**Hand-over after the customer visit: standard-size steering servo**

The customer builds steering modules for a large maker of 1/8-scale cars. They need a programmable digital servo, 20,000 a year. Their own customer reopens the price every year, so they want €26 ex works now and room to come down later without a new layout.

What it must do:
- 17 kg cm (1.66 N m) at stall on 8.4 V, drawing no more than 24 W
- hold 0.5 N m for long spells
- turn at 450 degrees a second or more without load
- travel at least 80 degrees each way, with solid ends if the signal goes wrong
- free play at the horn no more than 1 degree; drivers feel it
- survive its own stall force on a 10 mm horn, 166 N sideways, 2 mm below the shaft's tip

What it must fit:
- a 41 x 20.5 mm opening in 3 mm plate, with four 4.4 mm holes on 48.4 x 10 mm
- no more than 30 mm below the plate's mounting face and 20 mm above it
- horns for the 25-tooth, 5.9 mm spline, held by an M3 screw
- a three-pin receiver plug at 2.54 mm pitch, with the receiver 250 mm away
- settings loaded through the signal wire

Mass: 70 g at most, lead included. The cars run in dry dust. Dust must stay out and grease in; nobody asks for water resistance. Their workshop wants to reach the electronics without disturbing the gears.

Our side, for whoever takes this on: we mould plastics, mill, turn, cut and grind gears, stamp, and assemble electronics. Regular suppliers cover castings, extrusions, forgings, sintered and moulded metal, rubber, springs, heat treatment, plating, motors, bearings and cable.

The designer's answer:

## What the horn asks for

Stall is 1.66 N m. On a 10 mm horn that is 166 N sideways, and it comes together with the force of the last gear mesh. Holding 0.5 N m is a heat problem. 450 degrees a second is 75 rpm.

Heights count from the joint between middle case and top cover, 22 mm above the base. y runs along the body toward the lead.

## Motor and ratio

A bought coreless brushed motor, 17 mm across, gives 12.6 mN m and 17,200 rpm at 8.4 V. Behind lead and bridge it stalls at 12 mN m and 2.8 A.

- Torque: 12 mN m x 200 x 0.69 = 1.66 N m, taking 91% for each of four meshes. The fuse takes 1%, which leaves 1.64 N m.
- Speed: about 16,700 rpm with drag, / 200 = 83 rpm, or 500 degrees a second.
- Power: 8.4 V x 2.8 A = 23.5 W.

An iron-cored motor has a heavier rotor, and 200:1 multiplies its inertia by 40,000 at the horn. A brushless one needs a third bridge leg and rotor sensing, which add cost.

## Fitting 200:1 into the body

| Option | Result |
|---|---|
| Three stages, 5.85:1 each | At module 0.4 a 10-tooth pinion needs a 23.4 mm wheel; the room is 17.6 wide |
| Four stages on five axes in line | The axes alone span 9 + 9 + 9 + 10.8 = 37.8 mm, the whole room |
| Four stages folded onto three axes | They span 19.8 mm: chosen |

The axes lie at y = -9.5 (motor and second gear), -0.5 (first and third gears) and 10.3 (output).

| Mesh | Teeth | Module | Wheel width | Tooth force at stall |
|---|---|---|---|---|
| 1 | 10:50 | 0.3 | 1 mm | 8 N |
| 2 | 12:48 | 0.3 | 1.5 mm | 30 N |
| 3 | 10:35 | 0.4 | 2.5 mm | 100 N |
| 4 | 14:40 | 0.4 | 4.5 mm | 1.66 N m / 8 mm = 207 N |

With a form factor of a third, the last mesh sees 207 / (4.5 x 0.4) x 3 = 345 MPa at the root. That rules out brass, so it is case-hardened steel. The first mesh can use brass on aluminium.

The second gear shares the motor's axis, so something must bridge the motor pinion. A tower on the gear deck does this and holds the second gear's pin; the second wheel is a hat over it.

The third gear loads its pin with 207 N and 100 N on the same side. As point loads over the 12.7 mm between the bushes' middles, these bend the 1.98 mm pin to about 1,000 MPa, so the pins are hardened bearing steel.

## Holding the output shaft

Two ball bearings, 6 x 12 x 3 below and a rubber-sealed 6 x 12 x 4 above, stand 11.9 mm apart. The lower one sits inside a skirt under the output gear, on a post of the deck. It overlaps the gear by 1.1 mm in height and leaves the deck's underside free for the sensor.

- Upper bearing: (166 x 17.3 + 221 x 2.65) / 11.9 = 291 N.
- Lower bearing, with the horn pulling the other way: 75 + 172 = 247 N.

The static rating is 295 N. A 13 mm bearing would leave 0.7 mm of wall in the 14.4 mm boss, so I keep this diameter and spread the bearings instead. Only 9.9 mm apart, with a shaft 2.5 mm shorter, the upper one would carry 307 N, 4% too much.

The spline's root is 5.2 mm round an M3 thread; stall torque shears it at about 68 MPa. A lug on the gear meets buttresses in the cover at 93 degrees each way, with 1.66 N m / 6.8 mm = 244 N. The controller commands 90.

A potentiometer reads the output directly, so position is known at switch-on. A nylon key turns its blade. The key's slot is 0.07 mm narrower than the blade, so there is no dead band.

## Getting the heat out

Holding 0.55 N m takes 0.93 A and about 2.7 W.

| Middle case | Result |
|---|---|
| Moulded with a cover | Cheapest, but plastic round the motor |
| Zinc die casting | About 4 cm³ weighs 27 g instead of 11 g, which takes the servo past 70 g; 1 degree of draft over 18 mm opens the motor's seat by 0.3 mm a side |
| Extruded aluminium | No draft; the gap to the motor is 0.05 mm: chosen |

The 0.05 mm air gap costs about 2.7 W x 0.05 mm / (0.026 W/m K x 710 mm²) = 7 K. One extrusion die also costs less than a casting tool.

## Pieces, materials and processes

| Piece | Material | Process | What it asks of the shape |
|---|---|---|---|
| Top cover, bottom cover, gear deck | PA6-GF30 | injection moulding | draft; seats that can be gauged |
| Middle case | aluminium 6063-T6 | extruded, sawn, milled, anodised | one section; rebates at the ends only |
| Output gear | steel 16MnCr5 | metal injection moulded, tapped, case-hardened, ground | 0.3 degree draft except on teeth, spline and bearing seats |
| Second and third wheels, three pinions | steel 16MnCr5 | turned, hobbed, case-hardened, ground | wheel and pinion separate, so the hob can run out |
| First wheel | aluminium 7075-T6 | turned, hobbed, hard anodised | teeth thinned for the coating |
| Motor pinion | brass C360 | turned, hobbed | plain bore |
| Two gear pins | steel 100Cr6 | cut, hardened, ground | plain cylinders |
| Three pin bushes | brass C360 | turned, knurled | one size throughout |
| Drive key | PA6 | injection moulding | slot open at both ends |
| Grommet | NBR | compression moulding | lead slot from a side core |
| Rim gasket | closed-cell NBR, self-adhesive | die-cut | flat; open at the grommet |
| Label | PET | die-cut | flat |
| Control board | FR4 | etched, placed, reflowed | one board |

Price decides the output gear's process. Moulding forms teeth, spline, lug and key pocket in one step; from bar each is a separate cut.

Bought parts are the motor, potentiometer, bearings, O-ring, screws and plug. The upper bearing is the sealed, 4 mm wide form of the lower one.

## Keeping dust out and wires still

A 0.6 mm O-ring runs round the deck's edge in a space 0.43 mm high, a squeeze of about a quarter. All six case and cover screws pass inside it.

That leaves three ways in for dust: the output shaft, the bottom cover's joint and the lead's notch, which the grommet fills. The upper bearing's rubber seals close the first. A closed-cell gasket closes the second: the cover's rim is cut back by 0.5 mm and squeezes it from 0.8 mm. The screw bosses and the ribs that clamp the board keep their height, so the board stays clamped. Solid rubber would bow the cover away from it.

The 300 mm lead has three wires, gripped by the grommet. Two wires run to the motor and three to the potentiometer. None crosses a moving joint. Settings use the signal wire.

## Assembly and service

1. Press pinions into wheels and lap their bores. Press the key into the output gear, and bushes and bearings into cover and deck.
2. Fit the short pin and potentiometer to the deck. Slide the first gear under the tower's roof, push in the centre pin, then screw on the motor.
3. Lower the deck into the middle case and stretch the seal round it. Fit the second gear, the output gear and the third gear; grease them.
4. Close the top cover with two M1.6 screws.
5. Thread the lead through the grommet and solder the board outside the case. Seat both, then load and centre.
6. Stick the gasket to the bottom cover's rim, close the cover with four long screws, test, and apply the label.

For service, the four long screws free the bottom cover and board. The two top screws keep the gearbox shut.

## Check against the brief

| Target | Verdict |
|---|---|
| 1.66 N m at stall | Missed by 1% as worked out: 1.64 N m behind the fuse, at 69% efficiency, which is to be tested. If it proves no better, a 51-tooth first wheel on the same centres adds 2% and leaves 490 degrees a second |
| 24 W | To be tested: 23.5 W worked out, with 2% to spare |
| Hold 0.5 N m | To be tested: set for 0.55 N m, winding about 50 K warmer |
| 450 degrees a second | To be tested: 500 expected |
| 80 degrees each way, solid ends | Travel met: 90, stops at 93. The stops aren't shown to be solid: stall alone puts 244 N on 1 x 2.5 mm of nylon, or 98 MPa, close to its strength when damp. The lug must reach further out over the buttresses, and a full-speed hit is then to be tested |
| Free play of 1 degree | Missed at the seats' limits; see below |
| 166 N on the horn | To be tested: (166 x 17.3 + 221 x 2.65) / 11.9 = 291 N at the upper bearing against 295 N, which is only 1% inside the rating. A 12 mm horn brings it to about 250 N, but the brief asks for 10 mm: if the races dent, a larger upper bearing and a wider boss are needed |
| Opening 41 x 20.5 mm | To be tested: the body is 40.3 x 20.1 and tilts in lead first, needing about 40.9 mm |
| Mounting holes | Met: four of 4.4 mm on 48.4 x 10 |
| 30 mm below, 20 mm above | Met: 26 and 19.5 mm |
| 70 g | To be weighed: 57 g specified, about 62 g by adding up the pieces |
| Spline, M3, plug, 250 mm reach | Met: 25 teeth on 5.9 mm, M3 tapped 5 mm deep, three pins at 2.54 mm; the lead is 300 mm |
| Settings by the signal wire | To be tested with the firmware |
| Dust and grease | To be tested: the sealed bearing closes the output shaft, the O-ring the deck's edge, the gasket the bottom cover's joint and the grommet the lead's notch |
| Electronics reached alone | Met: four screws free the bottom cover and board, and two others hold the gearbox |
| €26 | Not costed, and neither is the room to come down later: both need suppliers' prices at 20,000 a year before release. Served by the extruded case, the moulded output gear, the brushed motor and the repeated bushes |

**Free play.** Backlash alone gives 0.46 degrees, and the pins' play brings it to about 0.8. But each moulded seat may lie anywhere in a 0.11 mm zone. If the seats of two neighbouring axes err apart, they add 0.08 mm of backlash, or 0.57 degrees at the last mesh. If they err toward each other, they take away more than the 0.035 mm there, and the mesh binds. The first mouldings must be gauged and the tools corrected. The zone must shrink too: the 0.2 degrees left allow the last mesh's centres only about 0.04 mm.

**Reversed pack and brake.** Against a reversed pack there are only the keyed plug and a fuse. The fuse sits on the control board and is rated 4 A, so that it carries the 2.8 A of a stall; a reversed pack blows it through the bridge's own diodes, which may cost the board but stops the current. That isn't settled: either a blocking MOSFET, which the design lacks, goes ahead of the bridge and its drop comes off the stall torque, or the customer must be asked whether a lost board will do. At about 0.03 ohm the fuse drops 2.8 x 0.03 = 0.08 V, which takes 1% off the stall torque. There is no brake, so it holds only under power.

**Open points.** The model that follows doesn't have the 51-tooth first wheel. Its tooth shift and tip diameter must be worked out for the present centres, and the measured efficiency must show whether it is needed. Until then the stall torque holds up the release. So do the stops and the free play: the model has neither the longer lug nor the smaller zone for the seats.

design.py (build123d, millimetres) builds the pieces and their assembly, and ends with product, the parts list, where each made piece names the folder of its shop programs. Its other words: bodies: what moves as one, the first standing still; joins: how the copies of a body hold; joints: a tree, each at 0 in the pose drawn; stops: copies that meet at the end of a range; couples: gears, screws, belts and cables; cables: drawn only; order: each copy with the way it comes from, and how far; show: about six seconds of the product at work; yearly: how many are made in a year; spec: the ratings, loads, sizes and flows of such a product; drives: what moves each axis; tools: tool points with their payload; tolerances: datums, sizes and fits that matter, by piece. Part 1 of 2:

FILE: design.py
"""Standard-size digital servo: coreless motor, four spur stages of 200:1, 25-tooth output."""
import functools
import math

from build123d import *


# ---- Body. x across, y along toward the lead, z up the output shaft.
WIDTH, LENGTH, CORNER = 20, 40.2, 1
BASE_H, CASE_H = 4, 18
JOINT = BASE_H + CASE_H  # top of the middle case; the gearbox's heights count from here
FIT = 0.05  # a side, where one housing locates another
LOOSE = 0.15  # a side, against extruded faces and round the board
PRESS = 0.02  # on the diameter
RING_SLIP = 0.005  # of a bearing's ring on ground steel
RUN = 0.03  # on the diameter
DRAFT, PIN_DRAFT = 0.7, 0.55
LEAD_IN = 0.3

# ---- Gear train: module, pinion teeth, wheel teeth, the pinion's shift, the wheel's width and backlash
# Wheel 1 is cut thinner for its anodising. With the pins' play the output is free by 0.8 degrees.
STAGE_1 = (0.3, 10, 50, 0.4, 1, 0.06)
STAGE_2 = (0.3, 12, 48, 0.3, 1.5, 0.04)
STAGE_3 = (0.4, 10, 35, 0.4, 2.5, 0.045)
STAGE_4 = (0.4, 14, 40, 0.3, 4.5, 0.025)
PINION_BACKLASH = 0.01
TOPPING = 0.1  # of the module, off the tips of teeth that are shifted outward: it leaves lands of 0.45 modules


def pinion_of(stage):
    return stage[0], stage[1], stage[3], PINION_BACKLASH


def wheel_of(stage):
    return stage[0], stage[2], -stage[3], stage[5]


def tip_diameter(module, teeth, shift, backlash=0):
    return module * (teeth + 2 + 2 * shift - (2 * TOPPING if shift > 0 else 0))


def centres(stage):
    return stage[0] * (stage[1] + stage[2]) / 2


def ratio(stage):
    return stage[2] / stage[1]


OUTPUT_Y = 10.3
CENTRE_Y = OUTPUT_Y - centres(STAGE_4)
MOTOR_Y = CENTRE_Y - centres(STAGE_1)

# ---- Gear deck
DECK_W, DECK_L, DECK_CORNER, DECK_CHAMFER = 17.8, 38, 1.6, 0.2
DECK_UNDER, DECK_TOP = -1.2, 1
DECK_IN_CASE, DECK_IN_COVER = (0.1, LOOSE), (FIT, LOOSE)  # room at each side and each end, for shrinkage and damp
TOWER_D, TOWER_BORE, TOWER_FLAT = 6.4, 4.5, 1.1  # bridges the motor pinion, open toward gear 1
TOWER_ROOF, TOWER_SHOULDER, TOWER_TOP, TOWER_NECK = 3.1, 4.1, 7, 4.2
POST_D, POST_BORE, POST_FLAT = 7.3, 2.7, 2.85  # carries the lower bearing; its flat lets gear 1 pass
POST_RIB_T, POST_RIB_L, POST_RIB_TURNS = 1.8, 8.3, (-90, -45, 0, 45, 90)
SPRUE_D, SPRUE_Y, SPRUE_DRAFT = 2.4, 2.7, 1  # under the deck, between the motor's seat and the potentiometer

# ---- Pins, bushes and bearings
PIN_BORE = 2
PIN_D = PIN_BORE - 0.02  # the gears run on it; it is a push fit in the bushes and tight in the tower
CENTRE_PIN_L, SHORT_PIN_L = 14.2, 9.8
SHORT_PIN_Z, PIN_LEAD_IN = 3.9, 0.2
BUSH_SEAT, BUSH_L = 3.6, 1.8
BEARING_BORE, BEARING_D, BEARING_W, SEALED_W = 6, 12, 3, 4  # MR126, open below and sealed above: 295 N static
SEAT_ZONE = 0.11  # holds the axis of each moulded seat
SEAT_BAND, POST_BAND, POCKET_BAND = 0.035, 0.04, 0.05  # each way, on the seats of bushes and pin, the lower bearing and the upper one
RING = 0.7  # what a shoulder may cover of a bearing's ring

# ---- Heights of the gears
END_PLAY, FACE_GAP = 0.2, 0.4  # on each axis; between faces that pass each other
GEAR_1_Z = DECK_TOP + 0.3
WHEEL_2_Z = LOWER_BEARING_Z = GEAR_1_Z + STAGE_1[4] + FACE_GAP
GEAR_3_Z = OUTPUT_Z = WHEEL_2_Z + STAGE_2[4] + FACE_GAP
HAT_TOP = OUTPUT_TOP = OUTPUT_Z + STAGE_4[4]
WHEEL_3_Z = OUTPUT_TOP + FACE_GAP
GEARS_TOP = WHEEL_3_Z + STAGE_3[4]
UPPER_BUSH_Z = GEARS_TOP + END_PLAY
COVER_SEATS_Z = GEARS_TOP + FACE_GAP  # where the cover's bosses end
HUB_TOP = COVER_SEATS_Z + 1.5  # sets the bearings 11.9 apart
UPPER_BEARING_Z = HUB_TOP + END_PLAY
POST_TOP = LOWER_BEARING_Z + BEARING_W - 0.1
MOTOR_PINION_Z, MOTOR_PINION_L = 0.4, 2.3
MOTOR_PINION_BORE = 1.48  # the stock pinion bore for a 1.5 h6 motor shaft
STUB_1, STUB_2, STUB_3 = 2.9, 3.2, 4.5  # the wheels' bores
HEAVY_PRESS = 0.03  # in the thin aluminium wheel, and in the wheel that drives the last mesh
HAT_PRESS = 0.025  # in the second wheel's crown
SMALL_LEAD_IN = 0.15
HAT_D, HAT_BORE, HAT_CEILING = 8.6, 7, 7.2

# ---- Output gear. Spline: the 25-tooth, 5.9 mm servo horn standard, with an M3 horn screw.
SPLINE_TEETH, SPLINE_D, SPLINE_ROOT, SPLINE_LAND, SPLINE_CHAMFER, SHAFT_TOP = 25, 5.9, 5.2, 0.12, 0.5, 23.5
SPLINE_Z = 18.5  # its grooves run down into the cover's opening
METAL_DRAFT = 0.3  # on hub, skirt, stop lug and pockets; teeth and spline are parallel
HORN_THREAD, HORN_CORE, HORN_DEPTH, HORN_DRILLED = 3, 2.5, 5, 6.5
HUB_D, HUB_CORE, SKIRT_D, WEB = 6.7, 2.4, 14, 1.2
UPPER_SEAT, LOWER_SEAT = BEARING_BORE - RING_SLIP, BEARING_D + RING_SLIP
RELIEF = 0.3  # clears the ring that a shoulder must not touch
KEY_W, KEY_L, KEY_H, KEY_WAIST = 3, 5, 3, 2.4
KEY_PRESS, KEY_PINCH, KEY_FLOAT = 0.07, 0.07, 0.2  # in its pocket, on the blade's flats, and beside each of the blade's edges
LUG_INNER, LUG_OUTER, LUG_ANGLE = 5.5, 7.3, 15  # the stop lug's radii and half angle
TRAVEL, STOP_ANGLE = 90, 93  # each way: as commanded, and to the stops

# ---- Top cover
ROOF, ROOF_WALL, EDGE_R = 15, 1.4, 0.3
NOSE_Z, NOSE_Y = 12, -0.8  # the roof falls toward the motor end
TAIL_Z, TAIL_Y = 13.2, 13.2  # and toward the lead
PANEL_W, PANEL_Y, PANEL_FOOT_W, PANEL_FOOT_Y = 17.8, -15.7, 18.5, -18
PANEL_TOP, PANEL_BACK, PANEL_FOOT_BACK = ROOF + 0.3, -0.4, 1  # it stands just proud of the roof
LABEL_W, LABEL_L, LABEL_T, LABEL_Y, LABEL_R, LABEL_GAP = 15.7, 13, 0.2, -8.1, 0.5, 0.2
BOSS_D, BOSS_TOP_D, BOSS_RIM, BOSS_TOP, BOSS_HOLE = 14.4, 11.6, 18.4, 19.1, 6.4
# Tabs: the standard servo mount, four holes on 48.4 x 10.
TAB_Z, TAB_T, TAB_W, TAB_SPAN, TAB_R = 4, 2.5, 17.6, 54, 1
MOUNT_X, MOUNT_Y, MOUNT_D, MOUNT_SLOT = 10, 48.4, 4.4, 2.7
RIB_T, RIB_H, RIB_L, RIB_END, BLEND = 1.4, 1.9, 3.8, 0.5, 0.2
TOP_SCREW_X, TOP_SCREW_Y, RECESS_D, RECESS_DEPTH = 8, 4, 3.2, 0.9
CORNER_POST_D, SIDE_POST_D, SIDE_PAD_D, GEAR_ROOM = 4, 3.2, 5, 0.15
ROOM_W, ROOM_L = 17.6, 37.8  # above the deck
BOSS_WALL, STOP_X, STOP_BACK = 1.2, 4.6, 5.2
SEAL_BORE, CORD, SEAL_ROOM, SEAL_DEPTH = 33, 0.6, 0.75, 0.43

# ---- Screws: thread, length, head diameter, head height
TOP_SCREW = (1.6, 18, 2.8, 0.85)
CASE_SCREW = (1.6, 25, 3, 1.1)
MOTOR_SCREW = (1.6, 4, 3.2, 1.3)
POT_SCREW = (1.7, 5, 3.2, 1.4)
CASE_SCREW_X, CASE_SCREW_Y, CASE_SCREW_Z = 7.25, 17.35, 2
CASE_SCREW_CLEAR, CASE_SCREW_PILOT, PILOT_ROOF = 1.8, 1.4, 1
TOP_SCREW_CLEAR, TOP_SCREW_CORE, TOP_TAPPED, TOP_DRILLED = 1.7, 1.25, 5, 6.2
CASE_SCREWS = [(sx * CASE_SCREW_X, sy * CASE_SCREW_Y) for sy in (-1, 1) for sx in (-1, 1)]
TOP_SCREWS = [(sx * TOP_SCREW_X, TOP_SCREW_Y) for sx in (-1, 1)]

# ---- Middle case's inside
CASE_WALL, CHANNEL_BOSS_R, CHANNEL_SLIT, SIDE_BOSS_R, PROFILE_R = 1.3, 2.1, 1.2, 2, 0.5
MOTOR_SEAT = 17.1

# ---- Bottom cover
FOOT_X, FOOT_Y, FOOT_RISE, FOOT_RAMP = 5.7, 15.9, 0.6, 1.4  # its corners are relieved for the screw heads
FLOOR, BASE_WALL = 1, 1.2
COUNTERBORE, BASE_BOSS_D = 3.2, 5
NOTCH_W, NOTCH_H = 5.6, BASE_H - FLOOR  # for the grommet
GASKET_T, GASKET_ROOM, GASKET_EDGE = 0.8, 0.5, 0.15  # as cut, as squeezed on the rim, and back from the outer face
PEG_W, PEG_T, PEG_H = 1.2, 0.9, 0.8
CLAMP_L, CLAMP_T, CLAMP_PITCH = 1.1, 0.8, 2.2  # ribs that press on the board

# ---- Motor and potentiometer
MOTOR_D, MOTOR_CAN, MOTOR_CAP_D, MOTOR_CAP = 17, 17.4, 11, 1.6
MOTOR_BOSS_D, MOTOR_BOSS_H, MOTOR_SHAFT, MOTOR_PCD, MOTOR_FACE = 6, 1, 1.5, 10, 2.5
MOTOR_LUG = (5, 4.6)
POT_W, POT_L, POT_H, POT_BOSS_D, POT_BOSS_H = 10, 10.5, 5, 5, 1
POT_SHAFT, POT_BLADE, POT_EAR_T, POT_EAR_D, POT_PITCH, POT_PILOT = 2.5, 1.2, 0.8, 3.4, 13.6, 1.35
POT_LUG_PITCH, POT_LUG_Y, POT_LUG_L = 2.5, -4.2, 2
MOTOR_SCREWS = [(sx * MOTOR_PCD / 2, MOTOR_Y) for sx in (-1, 1)]
POT_SCREWS = [(sx * POT_PITCH / 2, OUTPUT_Y) for sx in (-1, 1)]
KEY_Z = LOWER_BEARING_Z + BEARING_W + RELIEF

# ---- Control board and its wire holes
BOARD_W, BOARD_Y0, BOARD_Y1, BOARD_T, BOARD_CORNER = 17.2, -0.3, 15.6, 0.8, 1
BOARD_NIP = 0.05  # it stands so far out of its rebate in the middle case, and the bottom cover clamps it
BOARD_Z = BASE_H - BOARD_NIP
BOARD_TOP = BOARD_Z + BOARD_T
LEAD_PADS = [(-2, 14.4), (0, 14.4), (2, 14.4)]  # ground, supply, signal
MOTOR_PADS = [(-7, 0.9), (7, 0.9)]
POT_PADS = [(-7.2, 9.3), (-7.2, 11.3), (-7.2, 13.3)]  # 3.3 V, wiper, ground
WIRE_HOLE = 0.8

# ---- Lead, grommet and plug (JR receiver plug, 2.54 mm pitch)
WIRE_D = 1.3
GROMMET_FLANGE, GROMMET_LIP, GROMMET_NOSE = 1, 0.8, 3
LEAD_GRIP = 0.3  # squeezes the grommet by 15% between lead and notch, and relieves the solder joints
LEAD_SLOT = (3 * WIRE_D - LEAD_GRIP, WIRE_D - LEAD_GRIP)
PLUG_W, PLUG_L, PLUG_T, PLUG_PITCH, PLUG_KEY = 7.9, 14, 2.6, 2.54, 0.6
CONTACT_W, CONTACT_L, CONTACT_PIN = 1.6, 11, 0.64

ON_BASE = (Align.CENTER, Align.CENTER, Align.MIN)
HANGING = (Align.CENTER, Align.CENTER, Align.MAX)
OVER = Rot(180, 0, 0)
UP, DOWN = [0, 0, 1], [0, 0, -1]


def level(z):
    return Plane.XY.offset(z)


def tan(degrees):
    return math.tan(math.radians(degrees))


def polar(r, radians):
    return r * math.cos(radians), r * math.sin(radians)


# ---------------------------------------------------------------- shared sketches
def tooth_outline(module, teeth, shift, backlash):
    """20 degree involute teeth, the first on +X."""
    alpha = math.radians(20)
    pitch_r = module * teeth / 2
    base_r, root_r = pitch_r * math.cos(alpha), pitch_r - module * (1.25 - shift)
    tip_r = tip_diameter(module, teeth, shift) / 2
    thickness = module * (math.pi / 2 + 2 * shift * math.tan(alpha)) - backlash

    def half_angle(r):
        roll = math.acos(min(base_r / r, 1))
        root_fillet = 0.2 * module / r if r == root_r else 0
        return thickness / (2 * pitch_r) + math.tan(alpha) - alpha - math.tan(roll) + roll + root_fillet

    radii = [root_r + (tip_r - root_r) * share for share in (0, 0.12, 0.3, 0.5, 0.75, 1)]
    step = 2 * math.pi / teeth
    with BuildSketch(mode=Mode.PRIVATE) as outline:
        with BuildLine():
            for middle in (k * step for k in range(teeth)):
                rising = [polar(r, middle - half_angle(r)) for r in radii]
                falling = [polar(r, middle + half_angle(r)) for r in reversed(radii)]
                Spline(*rising)
                ThreePointArc(rising[-1], polar(tip_r, middle), falling[0])
                Spline(*falling)
                ThreePointArc(falling[-1], polar(root_r, middle + step / 2), polar(root_r, middle + step - half_angle(root_r)))
        make_face()
    return outline.sketch


def spline_outline():
    """Straight-flanked teeth with a land at tip and root."""
    step, land = 2 * math.pi / SPLINE_TEETH, SPLINE_LAND / SPLINE_D
    tooth = ((SPLINE_ROOT, land - step / 2), (SPLINE_D, -land), (SPLINE_D, land), (SPLINE_ROOT, step / 2 - land))
    with BuildSketch(mode=Mode.PRIVATE) as outline:
        Polygon(*[polar(d / 2, k * step + angle) for k in range(SPLINE_TEETH) for d, angle in tooth], align=None)
    return outline.sketch


def deck_outline(side=0, end=0):
    """The deck's edge, which the case's rebate, the cover's mouth and the seal all follow."""
    with BuildSketch(mode=Mode.PRIVATE) as outline:
        RectangleRounded(DECK_W + 2 * side, DECK_L + 2 * end, DECK_CORNER + side)
    return outline.sketch


def board_outline(grow=0):
    with BuildSketch(mode=Mode.PRIVATE) as outline:
        with Locations((0, (BOARD_Y0 + BOARD_Y1) / 2)):
            RectangleRounded(BOARD_W + 2 * grow, BOARD_Y1 - BOARD_Y0 + 2 * grow, BOARD_CORNER + grow)
    return outline.sketch


def side_slots(width):
    """A slot at each top screw, open to that side."""
    with BuildSketch(mode=Mode.PRIVATE) as slots:
        with Locations(*[(math.copysign(TOP_SCREW_X + width / 2, x), y) for x, y in TOP_SCREWS]):
            SlotCenterToCenter(width, width)
    return slots.sketch


def two_flats(diameter, across):
    with BuildSketch(mode=Mode.PRIVATE) as section:
        Circle(diameter / 2)
        Rectangle(across, diameter + 1, mode=Mode.INTERSECT)
    return section.sketch


def half_section(points):
    """A turned piece's half section, (radius, z), to revolve about Z."""
    with BuildSketch(Plane.XZ, mode=Mode.PRIVATE) as section:
        with BuildLine():
            Polyline(*points, close=True)
        make_face()
    return section.sketch


def side_view(points):
    """An outline (y, z) on the centre plane, to extrude across the case."""
    with BuildSketch(Plane.YZ, mode=Mode.PRIVATE) as view:
        with BuildLine():
            Polyline(*points, close=True)
        make_face()
    return view.sketch


# ---------------------------------------------------------------- housings
@functools.cache
def cover_skin():
    """The top cover's outside. The mould parts at the tabs' underside."""
    swell = TAB_Z * tan(DRAFT)
    end = LENGTH / 2 + swell
    with BuildPart(mode=Mode.PRIVATE) as skin:
        with BuildSketch(level(TAB_Z)) as waist:
            RectangleRounded(WIDTH + 2 * swell, 2 * end, CORNER + swell)
        extrude(amount=ROOF - TAB_Z, taper=DRAFT)
        extrude(side_view([(-end, NOSE_Z), (NOSE_Y, ROOF), (-end, ROOF)]), WIDTH, both=True, mode=Mode.SUBTRACT)
        extrude(side_view([(end, TAIL_Z), (end, ROOF), (TAIL_Y, ROOF)]), WIDTH, both=True, mode=Mode.SUBTRACT)
        eaves = [e for e in skin.edges() if e.bounding_box().min.Z > NOSE_Z - 1 and e.bounding_box().size.Y + abs(e.center().Y) > LENGTH / 2 - 1
                 or e.bounding_box().min.Z > NOSE_Z - 1 and abs(e.center().X) > WIDTH / 2 - 1]
        fillet(eaves, EDGE_R)
        extrude(waist.sketch, amount=TAB_Z, dir=(0, 0, -1), taper=DRAFT)

        # label panel
        with BuildPart() as panel:
            for z, width, front, back in ((NOSE_Z, PANEL_FOOT_W, PANEL_FOOT_Y, PANEL_FOOT_BACK), (PANEL_TOP, PANEL_W, PANEL_Y, PANEL_BACK)):
                with BuildSketch(level(z)):
                    with Locations((0, back)):
                        Rectangle(width, back - front, align=(Align.CENTER, Align.MAX))
            loft(ruled=True)
            fillet(panel.edges().filter_by_position(Axis.Z, NOSE_Z + 1, PANEL_TOP + 1), EDGE_R)
        with BuildSketch(level(PANEL_TOP)):
            with Locations((0, LABEL_Y)):
                RectangleRounded(LABEL_W + 2 * LABEL_GAP, LABEL_L + 2 * LABEL_GAP, LABEL_R + LABEL_GAP)
        extrude(amount=-LABEL_T, mode=Mode.SUBTRACT)

        # output boss
        with Locations((0, OUTPUT_Y, TAIL_Z)):
            Cone(BOSS_D / 2 + (BOSS_RIM - TAIL_Z) * tan(1), BOSS_D / 2, BOSS_RIM - TAIL_Z, align=ON_BASE)
        with Locations((0, OUTPUT_Y, BOSS_RIM)):
            Cone(BOSS_D / 2, BOSS_TOP_D / 2, BOSS_TOP - BOSS_RIM, align=ON_BASE)
        fillet(skin.edges().filter_by(GeomType.CIRCLE).filter_by_position(Axis.Z, BOSS_RIM, BOSS_TOP), EDGE_R)

        # recesses for the top screws, open to the sides
        with BuildSketch(level(ROOF - RECESS_DEPTH)):
            add(side_slots(RECESS_D))
        extrude(amount=RECESS_DEPTH, mode=Mode.SUBTRACT)

        # mounting tabs with their ribs
        with BuildPart() as tabs:
            with BuildSketch(level(TAB_Z)):
                RectangleRounded(TAB_W, TAB_SPAN, TAB_R)
                with GridLocations(MOUNT_X, MOUNT_Y, 2, 2):
                    Circle(MOUNT_D / 2, mode=Mode.SUBTRACT)
                with GridLocations(MOUNT_X, TAB_SPAN, 2, 2):
                    Rectangle(MOUNT_SLOT, TAB_SPAN - MOUNT_Y, mode=Mode.SUBTRACT)
            extrude(amount=TAB_T, taper=DRAFT)
            fillet(tabs.edges().group_by(Axis.Z)[-1], BLEND)
        top, root, tip = TAB_Z + TAB_T, LENGTH / 2 - 0.5, LENGTH / 2 + RIB_L
        wall = end - TAB_T * tan(DRAFT)
        for way in (-1, 1):
            with BuildSketch(Plane.YZ):  # the blend at the tab's root
                with Locations((way * wall, top)):
                    Rectangle(2 * EDGE_R, 2 * EDGE_R)
                with Locations((way * (wall + EDGE_R), top + EDGE_R)):
                    Circle(EDGE_R - 0.01, mode=Mode.SUBTRACT)
            extrude(amount=TAB_W / 2 - EDGE_R, both=True)
            with BuildPart() as rib:
                extrude(side_view([(way * root, top - 1), (way * tip, top - 1), (way * tip, top + RIB_END), (way * root, top + RIB_H + BLEND)]), RIB_T / 2, both=True)
                fillet([e for e in rib.edges() if e.center().Z > top - 0.9 and abs(e.center().Y) > root + 0.1], BLEND)

        # the top screws' holes, down to the parting
        depth = ROOF - RECESS_DEPTH - TAB_Z
        with Locations(*[(x, y, TAB_Z) for x, y in TOP_SCREWS]):
            Cone(TOP_SCREW_CLEAR / 2, TOP_SCREW_CLEAR / 2 + depth * tan(PIN_DRAFT), depth, align=ON_BASE, mode=Mode.SUBTRACT)
    return skin.part


@functools.cache
def cover_room():
    """The top cover's inside, with its posts, seats and stops"""
    ceiling, end = ROOF - ROOF_WALL, LENGTH / 2
    seat_z, seat_top = COVER_SEATS_Z, UPPER_BEARING_Z + SEALED_W
    with BuildPart(mode=Mode.PRIVATE) as room:
        with BuildSketch():
            RectangleRounded(ROOM_W, ROOM_L, DECK_CORNER)
        extrude(amount=ceiling, taper=DRAFT)
        extrude(deck_outline(*DECK_IN_COVER), amount=DECK_TOP)
        extrude(side_view([(-end, NOSE_Z - ROOF_WALL), (NOSE_Y, ceiling), (-end, ceiling)]), WIDTH, both=True, mode=Mode.SUBTRACT)
        extrude(side_view([(end, TAIL_Z - ROOF_WALL), (end, ceiling), (TAIL_Y, ceiling)]), WIDTH, both=True, mode=Mode.SUBTRACT)
        for z, width, front in ((NOSE_Z - ROOF_WALL, PANEL_FOOT_W, PANEL_FOOT_Y), (ceiling, PANEL_W, PANEL_Y)):
            with BuildSketch(level(z)):
                with Locations((0, NOSE_Y)):
                    Rectangle(width - 2 * BOSS_WALL, NOSE_Y - front - ROOF_WALL / 2, align=(Align.CENTER, Align.MAX))
        loft(ruled=True)

        # posts and bosses hang from the roof; the side posts' feet enter the deck's sockets, and set the cover lengthwise
        for places, diameter, z in ((CASE_SCREWS, CORNER_POST_D, DECK_TOP), (TOP_SCREWS, SIDE_POST_D, SEAL_DEPTH), (TOP_SCREWS, SIDE_PAD_D, seat_z),
                                    ([(0, CENTRE_Y), (0, MOTOR_Y)], BUSH_SEAT + 2 * BOSS_WALL, seat_z), ([(0, OUTPUT_Y)], BEARING_D + 2 * BOSS_WALL, seat_z)):
            with Locations(*[(x, y, z) for x, y in places]):
                Cone(diameter / 2, diameter / 2 + (ROOF - z) * tan(DRAFT), ROOF - z, align=ON_BASE, mode=Mode.SUBTRACT)
        with Locations((0, CENTRE_Y, seat_z)):  # a web from the centre pin's boss to the bearing's
            Box(2 * BOSS_WALL, OUTPUT_Y - CENTRE_Y, ROOF - seat_z, align=(Align.CENTER, Align.MIN, Align.MIN), mode=Mode.SUBTRACT)

        # the first wheel and the output gear pass the posts
        for y, stage, top in ((CENTRE_Y, STAGE_1, WHEEL_2_Z + END_PLAY), (OUTPUT_Y, STAGE_4, WHEEL_3_Z)):
            radius = tip_diameter(*wheel_of(stage)) / 2 + GEAR_ROOM
            with Locations((0, y, 0)):
                Cone(radius + top * tan(PIN_DRAFT), radius, top, align=ON_BASE)

        # the stop lug meets two buttresses, which stand against wall, roof and side post
        with BuildSketch(level(WHEEL_3_Z)):
            face = [(x, OUTPUT_Y - x * tan(STOP_ANGLE + LUG_ANGLE - 90) - 0.04) for x in (WIDTH / 2, STOP_X)]
            Polygon(*face, (STOP_X, STOP_BACK), (WIDTH / 2, STOP_BACK), align=None)
            mirror(about=Plane.YZ)
            for y, radius in ((CENTRE_Y, tip_diameter(*wheel_of(STAGE_3)) / 2 + FACE_GAP), (OUTPUT_Y, BEARING_D / 2 + LEAD_IN)):
                with Locations((0, y)):
                    Circle(radius, mode=Mode.SUBTRACT)
        extrude(amount=ROOF - WHEEL_3_Z, taper=-DRAFT, mode=Mode.SUBTRACT)

        # seats of the bushes and of the upper bearing, each with a lead-in
        for y, diameter, top in ((CENTRE_Y, BUSH_SEAT, UPPER_BUSH_Z + BUSH_L), (MOTOR_Y, BUSH_SEAT, UPPER_BUSH_Z + BUSH_L),
                                 (OUTPUT_Y, BEARING_D - PRESS, seat_top)):
            with Locations((0, y, seat_z)):
                Cylinder(diameter / 2, top - seat_z, align=ON_BASE)
                Cone(diameter / 2 + BLEND, diameter / 2, LEAD_IN, align=ON_BASE)
        with Locations((0, OUTPUT_Y, seat_z)):  # a tapered mouth below the upper bearing
            Cone(BEARING_D / 2 + BLEND, (BEARING_D - PRESS) / 2, UPPER_BEARING_Z - seat_z, align=ON_BASE)
        with Locations((0, OUTPUT_Y, seat_top)):
            Cylinder(BEARING_D / 2 - RING, 0.2, align=ON_BASE)
            Cylinder(BOSS_HOLE / 2, BOSS_TOP - seat_top, align=ON_BASE)

        # rebate for the seal, pilots for the case screws, holes for the top screws
        extrude(deck_outline(SEAL_ROOM, SEAL_ROOM), amount=SEAL_DEPTH)
        for x, y in CASE_SCREWS:
            depth = (NOSE_Z if y < 0 else TAIL_Z) - PILOT_ROOF - DECK_TOP
            with Locations((x, y, DECK_TOP)):
                Cone(CASE_SCREW_PILOT / 2, CASE_SCREW_PILOT / 2 - depth * tan(PIN_DRAFT), depth, align=ON_BASE)
                Cone(CASE_SCREW[0] / 2, CASE_SCREW[0] / 2 - LEAD_IN, LEAD_IN, align=ON_BASE)
        with Locations(*TOP_SCREWS):
            Cone(TOP_SCREW_CLEAR / 2 + TAB_Z * tan(PIN_DRAFT), TOP_SCREW_CLEAR / 2, TAB_Z, align=ON_BASE)
    return room.part


def make_top_cover():
    with BuildPart() as cover:
        add(cover_skin())
        add(cover_room(), mode=Mode.SUBTRACT)
    return cover.part


def case_profile(seat=MOTOR_SEAT):
    """The extruded section: motor seat, electronics bay, four open screw channels and two bosses"""
    inner_w, inner_l = WIDTH - 2 * CASE_WALL, LENGTH - 2 * CASE_WALL
    with BuildSketch(mode=Mode.PRIVATE) as bay:
        with Locations((0, MOTOR_Y)):
            Rectangle(inner_w, inner_l / 2 - MOTOR_Y, align=(Align.CENTER, Align.MIN))
            Circle(MOTOR_SEAT / 2 + CASE_WALL, mode=Mode.SUBTRACT)
        add(side_slots(2 * SIDE_BOSS_R), mode=Mode.SUBTRACT)
        with GridLocations(2 * (CASE_SCREW_X + CHANNEL_BOSS_R), 2 * (CASE_SCREW_Y + CHANNEL_BOSS_R), 2, 2):
            RectangleRounded(4 * CHANNEL_BOSS_R, 4 * CHANNEL_BOSS_R, CHANNEL_BOSS_R, mode=Mode.SUBTRACT)
        fillet([v for v in bay.vertices() if abs(v.X) > inner_w / 2 - 0.01 or v.Y > inner_l / 2 - 0.01], PROFILE_R)
    with BuildSketch(mode=Mode.PRIVATE) as profile:
        RectangleRounded(WIDTH, LENGTH, CORNER)
        add(bay.sketch, mode=Mode.SUBTRACT)
        with Locations((0, MOTOR_Y)):
            Circle(seat / 2, mode=Mode.SUBTRACT)
        with Locations((0, -inner_l / 2)):
            RectangleRounded(2 * (CASE_SCREW_X - CHANNEL_BOSS_R), 5, PROFILE_R, align=(Align.CENTER, Align.MIN), mode=Mode.SUBTRACT)
        for x, y in CASE_SCREWS:
            toward_middle = 90 - math.copysign(90, -x) + math.copysign(45 if y > 0 else 25, x * y)
            with Locations(Location((x, y), toward_middle)):
                Circle(CASE_SCREW_CLEAR / 2, mode=Mode.SUBTRACT)
                Rectangle(CHANNEL_BOSS_R + 1, CHANNEL_SLIT, align=(Align.MIN, Align.CENTER), mode=Mode.SUBTRACT)
    return profile.sketch


def make_middle_case():
    with BuildPart() as case:
        extrude(case_profile(), amount=CASE_H)
        with BuildSketch(level(CASE_H)):  # rebate for the deck, which lies on all six bosses and the motor's seat
            add(deck_outline(*DECK_IN_CASE))
        extrude(amount=DECK_UNDER, mode=Mode.SUBTRACT)
        # rebate for the board, with a lead-in
        extrude(board_outline(LOOSE), amount=BOARD_TOP - BASE_H, mode=Mode.SUBTRACT)
        extrude(board_outline(LOOSE + SMALL_LEAD_IN), amount=SMALL_LEAD_IN, taper=45, mode=Mode.SUBTRACT)
        with Locations(*[(x, y, CASE_H) for x, y in TOP_SCREWS]):
            Cylinder(TOP_SCREW[0] / 2, TOP_TAPPED, align=HANGING, mode=Mode.SUBTRACT)
            Cylinder(TOP_SCREW_CORE / 2, TOP_DRILLED, align=HANGING, mode=Mode.SUBTRACT)
    return case.part


def corner_reliefs(z, grow=0):
    """Four ramped steps up from height z, at the corners of the bottom cover."""
    size = 10
    with BuildPart(mode=Mode.PRIVATE) as reliefs:
        for sx in (-1, 1):
            for sy in (-1, 1):
                for rise, ramp in ((0, FOOT_RAMP), (FOOT_RISE, 0)):
                    with BuildSketch(level(z + rise)):
                        with Locations((sx * (FOOT_X + size / 2), sy * (FOOT_Y + size / 2))):
                            RectangleRounded(size + 2 * (ramp + grow), size + 2 * (ramp + grow), 1.5 + ramp + grow)
                loft(ruled=True)
    return reliefs.part


@functools.cache
def base_skin():
    """The bottom cover's outside. The mould parts at its rim."""
    with BuildPart(mode=Mode.PRIVATE) as skin:
        with BuildSketch(level(BASE_H)):
            RectangleRounded(WIDTH, LENGTH, CORNER)
        extrude(amount=BASE_H, dir=(0, 0, -1), taper=DRAFT)
        fillet(skin.edges().group_by(Axis.Z)[0], EDGE_R)
        add(corner_reliefs(0), mode=Mode.SUBTRACT)
        with Locations(*CASE_SCREWS):
            Cylinder(COUNTERBORE / 2, CASE_SCREW_Z, align=ON_BASE, mode=Mode.SUBTRACT)
    return skin.part


def rim_band(outside, inside):
    """A band along the bottom cover's rim, between two distances in from the case's outer face."""
    with BuildSketch(mode=Mode.PRIVATE) as band:
        RectangleRounded(WIDTH - 2 * outside, LENGTH - 2 * outside, CORNER)
        RectangleRounded(WIDTH - 2 * inside, LENGTH - 2 * inside, PROFILE_R, mode=Mode.SUBTRACT)
    return band.sketch


def make_bottom_cover():
    inner_w, inner_l = WIDTH - 2 * BASE_WALL, LENGTH - 2 * BASE_WALL
    with BuildPart(mode=Mode.PRIVATE) as room:
        with BuildSketch(level(BASE_H)):
            RectangleRounded(inner_w, inner_l, PROFILE_R)
        extrude(amount=BASE_H - FLOOR, dir=(0, 0, -1), taper=DRAFT)
        add(corner_reliefs(FLOOR, 0.3), mode=Mode.SUBTRACT)
        with Locations(*CASE_SCREWS):
            Cylinder(BASE_BOSS_D / 2, BASE_H, align=ON_BASE, mode=Mode.SUBTRACT)
        with Locations((0, MOTOR_Y, JOINT + DECK_UNDER - MOTOR_CAN - LOOSE)):  # the motor's end passes two of the bosses
            Cylinder(MOTOR_D / 2 + LOOSE, 1, align=ON_BASE)
        with Locations((0, TOP_SCREW_Y, 0)):  # four ribs clamp the board on the middle case's side bosses
            with GridLocations(inner_w, CLAMP_PITCH, 2, 2):
                Box(2 * CLAMP_L, CLAMP_T, BASE_H, align=ON_BASE, mode=Mode.SUBTRACT)
    peg_x, peg_y = CASE_SCREW_X - CHANNEL_BOSS_R - LOOSE - PEG_W / 2, LENGTH / 2 - CASE_WALL - LOOSE - PEG_T / 2
    with BuildPart() as cover:
        add(base_skin())
        add(room.part, mode=Mode.SUBTRACT)
        with BuildSketch(level(FLOOR)):  # four pegs on ribs locate it in the middle case
            with GridLocations(2 * peg_x + PEG_W, inner_l, 2, 2):
                Rectangle(2 * PEG_W, inner_l - 2 * peg_y + PEG_T)
        extrude(amount=BASE_H - FLOOR)
        with BuildSketch(level(BASE_H)):
            with GridLocations(2 * peg_x, 2 * peg_y, 2, 2):
                RectangleRounded(PEG_W, PEG_T, PEG_T / 2 - FIT)
        extrude(amount=PEG_H, taper=5)
        with BuildSketch(level(BASE_H)):  # the rim makes room for the gasket; bosses and clamping ribs keep their height
            add(rim_band(-LOOSE, BASE_WALL + FIT))
        extrude(amount=-GASKET_ROOM, mode=Mode.SUBTRACT)
        with Locations((0, (LENGTH - BASE_WALL) / 2, FLOOR)):  # notch for the grommet
            Box(NOTCH_W, 2 * BASE_WALL, NOTCH_H, align=ON_BASE, mode=Mode.SUBTRACT)
        with Locations(*CASE_SCREWS):
            Cylinder(CASE_SCREW_CLEAR / 2, BASE_H, align=ON_BASE, mode=Mode.SUBTRACT)
            Cylinder(COUNTERBORE / 2, CASE_SCREW_Z, align=ON_BASE, mode=Mode.SUBTRACT)
    return cover.part


POT_BOSS_DROP = POT_H - POT_EAR_T


def deck_hollows():
    """All that is cored into the deck from below"""
    with BuildPart(mode=Mode.PRIVATE) as hollows:
        with Locations((0, MOTOR_Y, DECK_UNDER)):
            Cone(TOWER_BORE / 2 + 0.1, TOWER_BORE / 2 - 0.1, TOWER_ROOF - DECK_UNDER, align=ON_BASE)
        with Locations((0, OUTPUT_Y, DECK_UNDER)):
            Cone(POST_BORE / 2 + 0.1, POST_BORE / 2, POST_TOP - DECK_UNDER, align=ON_BASE)
        for y, diameter, depth in ((MOTOR_Y, MOTOR_BOSS_D, MOTOR_BOSS_H), (OUTPUT_Y, POT_BOSS_D, POT_BOSS_H)):
            with Locations((0, y, DECK_UNDER)):
                Cylinder((diameter + FIT) / 2, depth + 0.1, align=ON_BASE)
                Cone(diameter / 2 + LEAD_IN, diameter / 2, LEAD_IN, align=ON_BASE)
        with Locations(*[(x, y, DECK_UNDER) for x, y in MOTOR_SCREWS]):
            Cylinder(MOTOR_SCREW[0] / 2 + 0.1, DECK_TOP - DECK_UNDER, align=ON_BASE)
        with Locations(*[(x, y, DECK_UNDER - POT_BOSS_DROP) for x, y in POT_SCREWS]):
            Cylinder(POT_PILOT / 2, POT_BOSS_DROP + 1, align=ON_BASE)
    return hollows.part


def make_gear_deck():
    """Carries motor, potentiometer, both gear pins and the lower bearing"""
    with BuildPart() as deck:
        with BuildSketch(level(DECK_UNDER)):
            add(deck_outline())
        extrude(amount=DECK_TOP - DECK_UNDER)
        chamfer(deck.edges().filter_by(Plane.XY), DECK_CHAMFER)

        # all six screws pass inside the edge that carries the seal; sockets take the cover's side posts
        with BuildSketch(level(DECK_UNDER)):
            with Locations(*CASE_SCREWS):
                Circle(CASE_SCREW[0] / 2 + FIT)
            add(side_slots(TOP_SCREW_CLEAR + 2 * FIT))
        extrude(amount=DECK_TOP - DECK_UNDER, mode=Mode.SUBTRACT)
        with BuildSketch(level(SEAL_DEPTH)):
            add(side_slots(SIDE_POST_D + 2 * FIT))
        extrude(amount=DECK_TOP - SEAL_DEPTH, mode=Mode.SUBTRACT)
        with BuildSketch(level(DECK_TOP - SMALL_LEAD_IN)):
            add(side_slots(SIDE_POST_D + 2 * FIT))
        extrude(amount=SMALL_LEAD_IN, taper=-45, mode=Mode.SUBTRACT)

        # tower over the motor pinion, for the short pin
        with BuildSketch(level(DECK_TOP)):
            with Locations((0, MOTOR_Y)):
                Circle(TOWER_D / 2)
            with Locations((0, MOTOR_Y + TOWER_FLAT)):
                Rectangle(TOWER_D, TOWER_D, align=(Align.CENTER, Align.MIN), mode=Mode.SUBTRACT)
        extrude(amount=TOWER_SHOULDER - DECK_TOP, taper=DRAFT)
        with Locations((0, MOTOR_Y, TOWER_ROOF)):
            Cone(TOWER_NECK / 2, TOWER_NECK / 2 - 0.1, TOWER_TOP - TOWER_ROOF, align=ON_BASE)

        # short hollow post for the lower bearing, with five ribs against the last mesh's force
        with BuildPart() as post:
            with Locations((0, OUTPUT_Y, DECK_TOP)):
                Cone(POST_D / 2 + 0.05, POST_D / 2, LOWER_BEARING_Z - DECK_TOP, align=ON_BASE)
            with Locations((0, OUTPUT_Y, LOWER_BEARING_Z)):
                Cylinder((BEARING_BORE + PRESS) / 2, POST_TOP - LOWER_BEARING_Z, align=ON_BASE)
            chamfer(post.edges().group_by(Axis.Z)[-1], LEAD_IN)
            flat = OUTPUT_Y - POST_FLAT
            extrude(side_view([(0, DECK_TOP), (flat, DECK_TOP), (flat + 0.07, POST_TOP), (0, POST_TOP)]), POST_D, both=True, mode=Mode.SUBTRACT)
        with BuildPart(mode=Mode.PRIVATE) as rib:
            with BuildSketch(level(DECK_TOP)):
                Rectangle(POST_RIB_T, POST_RIB_L, align=(Align.CENTER, Align.MIN))
            extrude(amount=LOWER_BEARING_Z - FACE_GAP - DECK_TOP, taper=DRAFT)
        with Locations(*[Location((0, OUTPUT_Y), turn) for turn in POST_RIB_TURNS]):
            add(rib.part)

        # bosses for the potentiometer's screws
        with Locations(*[(x, y, DECK_UNDER) for x, y in POT_SCREWS]):
            Cone(POT_EAR_D / 2 - 0.06, POT_EAR_D / 2, POT_BOSS_DROP, align=HANGING)
        with Locations((0, SPRUE_Y, DECK_UNDER)):  # the sprue's stub, cut off level with them
            Cone(SPRUE_D / 2 - POT_BOSS_DROP * tan(SPRUE_DRAFT), SPRUE_D / 2, POT_BOSS_DROP, align=HANGING)
        add(deck_hollows(), mode=Mode.SUBTRACT)

        # seats of the bush and of the short pin
        for y, diameter, top, floor in ((CENTRE_Y, BUSH_SEAT, DECK_TOP, GEAR_1_Z - BUSH_L), (MOTOR_Y, PIN_D - PRESS, TOWER_TOP, SHORT_PIN_Z)):
            with Locations((0, y, top)):
                Cylinder(diameter / 2, top - floor, align=HANGING, mode=Mode.SUBTRACT)
                Cone(diameter / 2, diameter / 2 + SMALL_LEAD_IN, SMALL_LEAD_IN, align=HANGING, mode=Mode.SUBTRACT)
    return deck.part


def make_label():
    with BuildPart() as label:
        with BuildSketch():
            RectangleRounded(LABEL_W, LABEL_L, LABEL_R)
        extrude(amount=LABEL_T)
    return label.part


def make_rim_gasket(thickness=GASKET_T):
    """Closed-cell rubber, stuck to the bottom cover's rim; its ends meet the grommet. The assembly shows it squeezed"""
    with BuildPart() as gasket:
        with BuildSketch():
            add(rim_band(GASKET_EDGE, BASE_WALL - FIT))
            with Locations((0, LENGTH / 2)):
                Rectangle(NOTCH_W, 4 * BASE_WALL, mode=Mode.SUBTRACT)
        extrude(amount=thickness)
    return gasket.part


def make_grommet():
    """Grips the lead, fills the bottom cover's notch and hooks over the middle case's wall; y = 0 is the case's outer face"""
    with BuildPart() as grommet:
        for y, depth in ((GROMMET_FLANGE, GROMMET_FLANGE), (-CASE_WALL, GROMMET_FLANGE)):
            with BuildSketch(Plane.XZ.offset(-y)) as flange:
                Rectangle(NOTCH_W + 2 * GROMMET_LIP, NOTCH_H + GROMMET_LIP, align=(Align.CENTER, Align.MIN))
                fillet(flange.vertices().group_by(Axis.Y)[-1], GROMMET_LIP)
            extrude(amount=depth)
        Box(NOTCH_W, CASE_WALL, NOTCH_H, align=(Align.CENTER, Align.MAX, Align.MIN))
        with BuildSketch(Plane.XZ.offset(-GROMMET_FLANGE)):
            with Locations((0, NOTCH_H / 2)):
                SlotOverall(NOTCH_W, NOTCH_H)
        extrude(amount=GROMMET_NOSE, dir=(0, 1, 0), taper=2)
        with BuildSketch(Plane.XZ):
            with Locations((0, NOTCH_H / 2)):
                SlotOverall(*LEAD_SLOT)
        extrude(amount=GROMMET_FLANGE + GROMMET_NOSE, both=True, mode=Mode.SUBTRACT)
    return grommet.part


# ---------------------------------------------------------------- gear train
def lead_in(bore, z, way):
    """The cone that chamfers a bore's mouth at z; the bore runs that way from it."""
    return half_section([(0, z), (bore / 2 + SMALL_LEAD_IN, z), (bore / 2, z + way * SMALL_LEAD_IN), (0, z + way * SMALL_LEAD_IN)])


def make_motor_pinion():
    with BuildPart() as pinion:
        extrude(tooth_outline(*pinion_of(STAGE_1)), amount=MOTOR_PINION_L)
        Hole(MOTOR_PINION_BORE / 2)
        revolve(lead_in(MOTOR_PINION_BORE, 0, 1), Axis.Z, mode=Mode.SUBTRACT)
    return pinion.part


def stub_pinion(stage, stub_d, stub_l, length):
    """A pinion with a plain stub, from z = 0, that is pressed into its wheel. Pressing closes its bore by 0.015 at most, which is lapped out."""
    with BuildPart() as pinion:
        Cylinder(stub_d / 2, stub_l, align=ON_BASE)
        chamfer(pinion.edges().group_by(Axis.Z)[0], 0.1)
        with BuildSketch(level(stub_l)):
            add(tooth_outline(*pinion_of(stage)))
        extrude(amount=length - stub_l)
        Hole(PIN_BORE / 2)
        revolve(lead_in(PIN_BORE, 0, 1), Axis.Z, mode=Mode.SUBTRACT)
    return pinion.part


PINION_1 = (STAGE_2, STUB_1 + HEAVY_PRESS, STAGE_1[4], GEAR_3_Z - GEAR_1_Z)
PINION_2 = (STAGE_3, STUB_2 + HAT_PRESS, HAT_TOP - TOWER_TOP, GEARS_TOP - TOWER_TOP)
PINION_3 = (STAGE_4, STUB_3 + HEAVY_PRESS, STAGE_3[4], GEARS_TOP - GEAR_3_Z)


def make_first_pinion():
    return stub_pinion(*PINION_1)


def make_second_pinion():
    return stub_pinion(*PINION_2)


def make_third_pinion():
    return stub_pinion(*PINION_3)


def flat_wheel(stage, bore):
    """Its pinion enters from above."""
    with BuildPart() as wheel:
        extrude(tooth_outline(*wheel_of(stage)), amount=stage[4])
        Hole(bore / 2)
        revolve(lead_in(bore, stage[4], -1), Axis.Z, mode=Mode.SUBTRACT)
    return wheel.part


def make_first_wheel():
    return flat_wheel(STAGE_1, STUB_1)


def make_second_wheel():
    """The hat that covers the deck's tower."""
    with BuildPart() as wheel:
        extrude(tooth_outline(*wheel_of(STAGE_2)), amount=STAGE_2[4])
        Cylinder(HAT_D / 2, HAT_TOP - WHEEL_2_Z, align=ON_BASE)
        chamfer(wheel.edges().group_by(Axis.Z)[-1], LEAD_IN)
        Cylinder(HAT_BORE / 2, HAT_CEILING - WHEEL_2_Z, align=ON_BASE, mode=Mode.SUBTRACT)
        Hole(STUB_2 / 2)
        revolve(lead_in(STUB_2, HAT_TOP - WHEEL_2_Z, -1), Axis.Z, mode=Mode.SUBTRACT)
    return wheel.part


def make_third_wheel():
    return flat_wheel(STAGE_3, STUB_3)


def make_output_gear():
    """z = 0 is the teeth's lower face. The skirt holds the lower bearing close over the deck."""
    face, hub, seat, top = STAGE_4[4], HUB_TOP - OUTPUT_Z, SPLINE_Z - OUTPUT_Z, SHAFT_TOP - OUTPUT_Z
    skirt, key = LOWER_BEARING_Z - OUTPUT_Z, KEY_Z - OUTPUT_Z
    tip_r, shoulder_r, lean = SPLINE_D / 2, BEARING_D / 2 - RING, tan(METAL_DRAFT)
    with BuildPart() as gear:
        Cylinder(UPPER_SEAT / 2, seat, align=ON_BASE)
        chamfer(gear.edges().group_by(Axis.Z)[-1], (UPPER_SEAT - SPLINE_D) / 2 - 0.005)
        with BuildSketch(level(seat)):
            add(spline_outline())
        extrude(amount=top - seat)
        revolve(half_section([(tip_r - SPLINE_CHAMFER, top), (tip_r + SPLINE_CHAMFER, top), (tip_r + SPLINE_CHAMFER, top - 2 * SPLINE_CHAMFER)]), Axis.Z, mode=Mode.SUBTRACT)
        Cone(HUB_D / 2 + hub * lean, HUB_D / 2, hub, align=ON_BASE)
        extrude(tooth_outline(*wheel_of(STAGE_4)), amount=face)
        Cone(SKIRT_D / 2, SKIRT_D / 2 - skirt * lean, -skirt, align=HANGING)
        with Locations((0, 0, top)):
            Cylinder(HORN_THREAD / 2, HORN_DEPTH, align=HANGING, mode=Mode.SUBTRACT)
            Cylinder(HORN_CORE / 2, HORN_DRILLED, align=HANGING, mode=Mode.SUBTRACT)
        revolve(lead_in(HORN_THREAD, top, -1), Axis.Z, mode=Mode.SUBTRACT)
        with BuildSketch(level(face)):  # stop lug
            Polygon(*[(side * r * tan(LUG_ANGLE), r) for side, r in ((-1, LUG_INNER), (1, LUG_INNER), (1, LUG_OUTER), (-1, LUG_OUTER))], align=None)
            Circle(LUG_OUTER, mode=Mode.INTERSECT)
        extrude(amount=GEARS_TOP - OUTPUT_TOP, taper=METAL_DRAFT)
        # seat of the lower bearing, the hollow under the web, the key's pocket and the hub's core
        hollow = [(0, skirt), (LOWER_SEAT / 2, skirt), (LOWER_SEAT / 2, skirt + BEARING_W), (shoulder_r, skirt + BEARING_W),
                  (shoulder_r - face * lean, face - WEB), (HUB_D / 2 + face * lean, face - WEB), (HUB_D / 2, key), (0, key)]
        revolve(half_section(hollow), Axis.Z, mode=Mode.SUBTRACT)
        revolve(lead_in(LOWER_SEAT, skirt, 1), Axis.Z, mode=Mode.SUBTRACT)
        with BuildSketch(level(key)):
            SlotOverall(KEY_L, KEY_W, rotation=90)
        extrude(amount=KEY_H, taper=METAL_DRAFT, mode=Mode.SUBTRACT)
        Cone(HUB_CORE / 2 + hub * lean, HUB_CORE / 2, hub, align=ON_BASE, mode=Mode.SUBTRACT)
    return gear.part


def key_slot():
    """The blade's way through the drive key, with a funnel that finds it."""
    width, length = POT_BLADE - KEY_PINCH, POT_SHAFT + 2 * KEY_FLOAT
    with BuildPart(mode=Mode.PRIVATE) as slot:
        Box(width, length, KEY_H, align=ON_BASE)
        with BuildSketch():
            Rectangle(width + 2 * LEAD_IN, length + 2 * LEAD_IN)
        extrude(amount=2 * LEAD_IN, taper=30)
    return slot.part


def make_drive_key():
    """Tight in its pocket at the ends only. Its cheeks spring on the blade, so that it has no dead band, yet slides up, down and along it."""
    with BuildPart() as key:
        with BuildSketch():
            SlotOverall(KEY_L + KEY_PRESS, KEY_W + KEY_PRESS, rotation=90)
        extrude(amount=KEY_H, taper=METAL_DRAFT)
        chamfer(key.edges().group_by(Axis.Z)[-1], LEAD_IN)
        Box(KEY_WAIST, 2 * KEY_L, KEY_H, align=ON_BASE, mode=Mode.INTERSECT)
        add(key_slot(), mode=Mode.SUBTRACT)
    return key.part


def plain_pin(diameter, length):
    with BuildPart() as pin:
        Cylinder(diameter / 2, length, align=ON_BASE)
        chamfer(pin.edges().filter_by(GeomType.CIRCLE), PIN_LEAD_IN)
    return pin.part


def make_centre_pin():
    return plain_pin(PIN_D, CENTRE_PIN_L)


def make_short_pin():
    return plain_pin(PIN_D, SHORT_PIN_L)


BUSH_D = BUSH_SEAT + 2 * PRESS


def make_pin_bush():
    """Its outside is knurled to grip the nylon; the knurl isn't drawn"""
    with BuildPart() as bush:
        Cylinder(BUSH_D / 2, BUSH_L, align=ON_BASE)
        chamfer(bush.edges().filter_by(GeomType.CIRCLE), 0.1)
        Hole(PIN_D / 2)
        revolve(lead_in(PIN_D, 0, 1), Axis.Z, mode=Mode.SUBTRACT)
    return bush.part


# ---------------------------------------------------------------- electrics
def make_control_board():
    with BuildPart() as board:
        extrude(board_outline(), amount=BOARD_T)
        with Locations(*LEAD_PADS, *MOTOR_PADS, *POT_PADS):
            Hole(WIRE_HOLE / 2)
    return board.part


def make_motor_stator():
    """Shell, tubular magnet on its bearing sleeve, brush cap and two lugs; z = 0 is the tapped face."""
    shell, magnet_d, magnet_end = 2, 10.2, -14.2
    with BuildPart() as stator:
        Cylinder(MOTOR_D / 2, MOTOR_CAN, align=HANGING)
        chamfer(stator.edges().filter_by(GeomType.CIRCLE), LEAD_IN)
        Cylinder(MOTOR_BOSS_D / 2, MOTOR_BOSS_H, align=ON_BASE)
        with Locations((0, 0, -MOTOR_CAN)):
            Cylinder(MOTOR_CAP_D / 2, MOTOR_CAP, align=HANGING)
        inside = [(0, -MOTOR_CAN - 0.6), (4, -MOTOR_CAN - 0.6), (4, 1 - MOTOR_CAN), (MOTOR_D / 2 - shell, 1 - MOTOR_CAN), (MOTOR_D / 2 - shell, -MOTOR_FACE - 0.5),
                  (magnet_d / 2, -MOTOR_FACE - 0.5), (magnet_d / 2, magnet_end), (0, magnet_end)]
        revolve(half_section(inside), Axis.Z, mode=Mode.SUBTRACT)
        with Locations((0, 0, magnet_end)):
            Cylinder((MOTOR_SHAFT + RUN) / 2, MOTOR_BOSS_H - magnet_end, align=ON_BASE, mode=Mode.SUBTRACT)
        with GridLocations(MOTOR_PCD, 0, 2, 1):
            Cylinder(MOTOR_SCREW[0] / 2, MOTOR_FACE, align=HANGING, mode=Mode.SUBTRACT)
        with Locations(*[(sx * MOTOR_LUG[0], MOTOR_LUG[1], -MOTOR_CAN) for sx in (-1, 1)]):
            Box(1.4, 0.3, MOTOR_CAP, align=HANGING)
    return stator.part


def make_motor_rotor():
    """Shaft, commutator hub and cup winding."""
    shaft_r, cup_in, cup_out, foot, top = MOTOR_SHAFT / 2, 5.35, 6.25, -MOTOR_CAN - 0.55, MOTOR_PINION_Z + MOTOR_PINION_L - DECK_UNDER
    section = [(0, foot), (shaft_r, foot), (shaft_r, foot + 0.4), (1.5, foot + 0.4), (1.5, -15.6), (cup_out, -15.6), (cup_out, -3.5), (cup_in, -3.5),
               (cup_in, -14.4), (shaft_r, -14.4), (shaft_r, top - 0.15), (shaft_r - 0.15, top), (0, top)]
    with BuildPart() as rotor:
        revolve(half_section(section), Axis.Z)
    return rotor.part

def make_pot_body():
    """z = 0 is the face against the deck."""
    with BuildPart() as body:
        with BuildSketch():
            RectangleRounded(POT_W, POT_L, 1.5)
        extrude(amount=-POT_H)
        with BuildSketch(level(-POT_H)):
            SlotCenterToCenter(POT_PITCH, POT_EAR_D)
            with GridLocations(POT_PITCH, 0, 2, 1):
                Circle(POT_SCREW[0] / 2 + 0.1, mode=Mode.SUBTRACT)
        extrude(amount=POT_EAR_T)
        Cylinder(POT_BOSS_D / 2, POT_BOSS_H, align=ON_BASE)
        with Locations((0, 0, POT_BOSS_H)):
            Cylinder((POT_SHAFT + RUN) / 2, POT_H, align=HANGING, mode=Mode.SUBTRACT)
        with Locations((0, 0, -1.5)):
            Cylinder(4, 1.6, align=HANGING, mode=Mode.SUBTRACT)
        with Locations((0, POT_LUG_Y, -POT_H)):
            with GridLocations(POT_LUG_PITCH, 0, 3, 1):
                Box(1, 0.3, POT_LUG_L, align=HANGING)
    return body.part


def make_pot_shaft():
    """Wiper disc and shaft, whose blade enters the drive key."""
    shoulder = KEY_Z - RELIEF - DECK_UNDER
    with BuildPart() as shaft:
        with Locations((0, 0, POT_BOSS_H - POT_H + FIT)):
            Cylinder(POT_SHAFT / 2, shoulder + POT_H - POT_BOSS_H - FIT, align=ON_BASE)
        with Locations((0, 0, -1.5 - FIT)):
            Cylinder(3.8, 1.5, align=HANGING)
        with BuildSketch(level(shoulder)):
            add(two_flats(POT_SHAFT, POT_BLADE))
        extrude(amount=KEY_H)
        chamfer(shaft.edges().group_by(Axis.Z)[-1], 0.2)
    return shaft.part


def make_plug_housing():
    """Its mouth is at y = PLUG_L; two bevels key it."""
    with BuildPart() as housing:
        Box(PLUG_W, PLUG_L, PLUG_T, align=(Align.CENTER, Align.MIN, Align.MIN))
        chamfer(housing.edges().filter_by(Axis.Y).group_by(Axis.Z)[-1], PLUG_KEY)
        with Locations(*[(k * PLUG_PITCH, 0, PLUG_T / 2) for k in (-1, 0, 1)]):
            Box(CONTACT_W, PLUG_L - 1, CONTACT_W, align=(Align.CENTER, Align.MIN, Align.CENTER), mode=Mode.SUBTRACT)
            Box(1, PLUG_L, 1, align=(Align.CENTER, Align.MIN, Align.CENTER), mode=Mode.SUBTRACT)
    return housing.part


def make_plug_contact():
    with BuildPart() as contact:
        Box(CONTACT_W, CONTACT_L, CONTACT_W, align=(Align.CENTER, Align.MAX, Align.CENTER))
        Box(CONTACT_PIN, CONTACT_L / 2, CONTACT_PIN, align=(Align.CENTER, Align.MAX, Align.CENTER), mode=Mode.SUBTRACT)
    return contact.part


# ---------------------------------------------------------------- standard parts
def bearing_ring(outer, width=BEARING_W):
    """One ring of a ball bearing; the outer one carries balls, cage and any seals."""
    bore, outside = BEARING_BORE, BEARING_D
    split = bore / 2 + RING
    with BuildPart() as ring:
        Cylinder(outside / 2 if outer else split, width, align=ON_BASE)
        Hole(split + 0.02 if outer else bore / 2)
        chamfer(ring.edges().filter_by(GeomType.CIRCLE).group_by(SortBy.RADIUS)[-1 if outer else 0], 0.1)
        if outer:
            with Locations((0, 0, 0), (0, 0, width)):
                Cylinder(outside / 2 - RING, 0.3, mode=Mode.SUBTRACT)
    return ring.part


def pan_screw(diameter, length, head_d, head_h):
    with BuildPart() as screw:
        Cylinder(head_d / 2, head_h, align=ON_BASE)
        fillet(screw.edges().group_by(Axis.Z)[-1], head_h / 2)
        Cylinder(diameter / 2, length, align=HANGING)
        chamfer(screw.edges().group_by(Axis.Z)[0], diameter / 8)
        for turn in (0, 90):  # cross recess
            with BuildSketch(Plane.XZ.rotated((0, 0, turn))):
                with Locations((0, head_h)):
                    Trapezoid(0.62 * head_d, 0.75 * head_h, 52, rotation=180, align=(Align.CENTER, Align.MIN))
            extrude(amount=head_d / 14, both=True, mode=Mode.SUBTRACT)
    return screw.part


def make_joint_seal():
    """Keeps grease in and dust out. It is stretched by 5% round the deck, and drawn before it is squeezed by a quarter"""
    path = deck_outline(CORD / 2, CORD / 2).faces()[0].outer_wire()
    with BuildPart() as seal:
        with BuildSketch(Plane(path @ 0, z_dir=path % 0)):
            Circle(CORD / 2)
        sweep(path=path)
    return seal.part


# ---------------------------------------------------------------- places and cable ways
def in_gearbox(y, z, turn=0, x=0):
    return Location((x, y, JOINT + z), (0, 0, turn))


def gap_toward(direction, teeth):
    """The turn that puts a tooth gap toward that direction; a tooth lies on +X."""
    return direction + 180 / teeth


def on_circle(centre, radius, angle, z):
    """A point of the lead on a left turn: x, y, z, heading."""
    return centre[0] + radius * math.cos(math.radians(angle)), centre[1] + radius * math.sin(math.radians(angle)), z, angle + 90


LEAD_Z, LYING = FLOOR + NOTCH_H / 2, WIRE_D / 2 + FIT
BEND, BEND_R, COIL, COIL_R, COIL_PITCH = (-11, 63), 10, (-30, 38), 12.5, 1.5
LEAD_WAY = [(0, LENGTH / 2 - CASE_WALL - GROMMET_FLANGE, LEAD_Z, 90), (0, LENGTH / 2 + GROMMET_FLANGE + GROMMET_NOSE, LEAD_Z, 90),
            (0, 33, LEAD_Z, 90), (0, 42, LEAD_Z, 90), (-0.5, 51, 1.3, 94),
            *[on_circle(BEND, BEND_R, angle, LYING) for angle in (5, 50, 95, 140)],
            *[on_circle(COIL, COIL_R, 270 - 45 * k, LYING + COIL_PITCH * k / 8) for k in range(18, -1, -1)]]
PLUG_PLACE = Location((-20, COIL[1] - COIL_R, 0), (0, 0, -90))
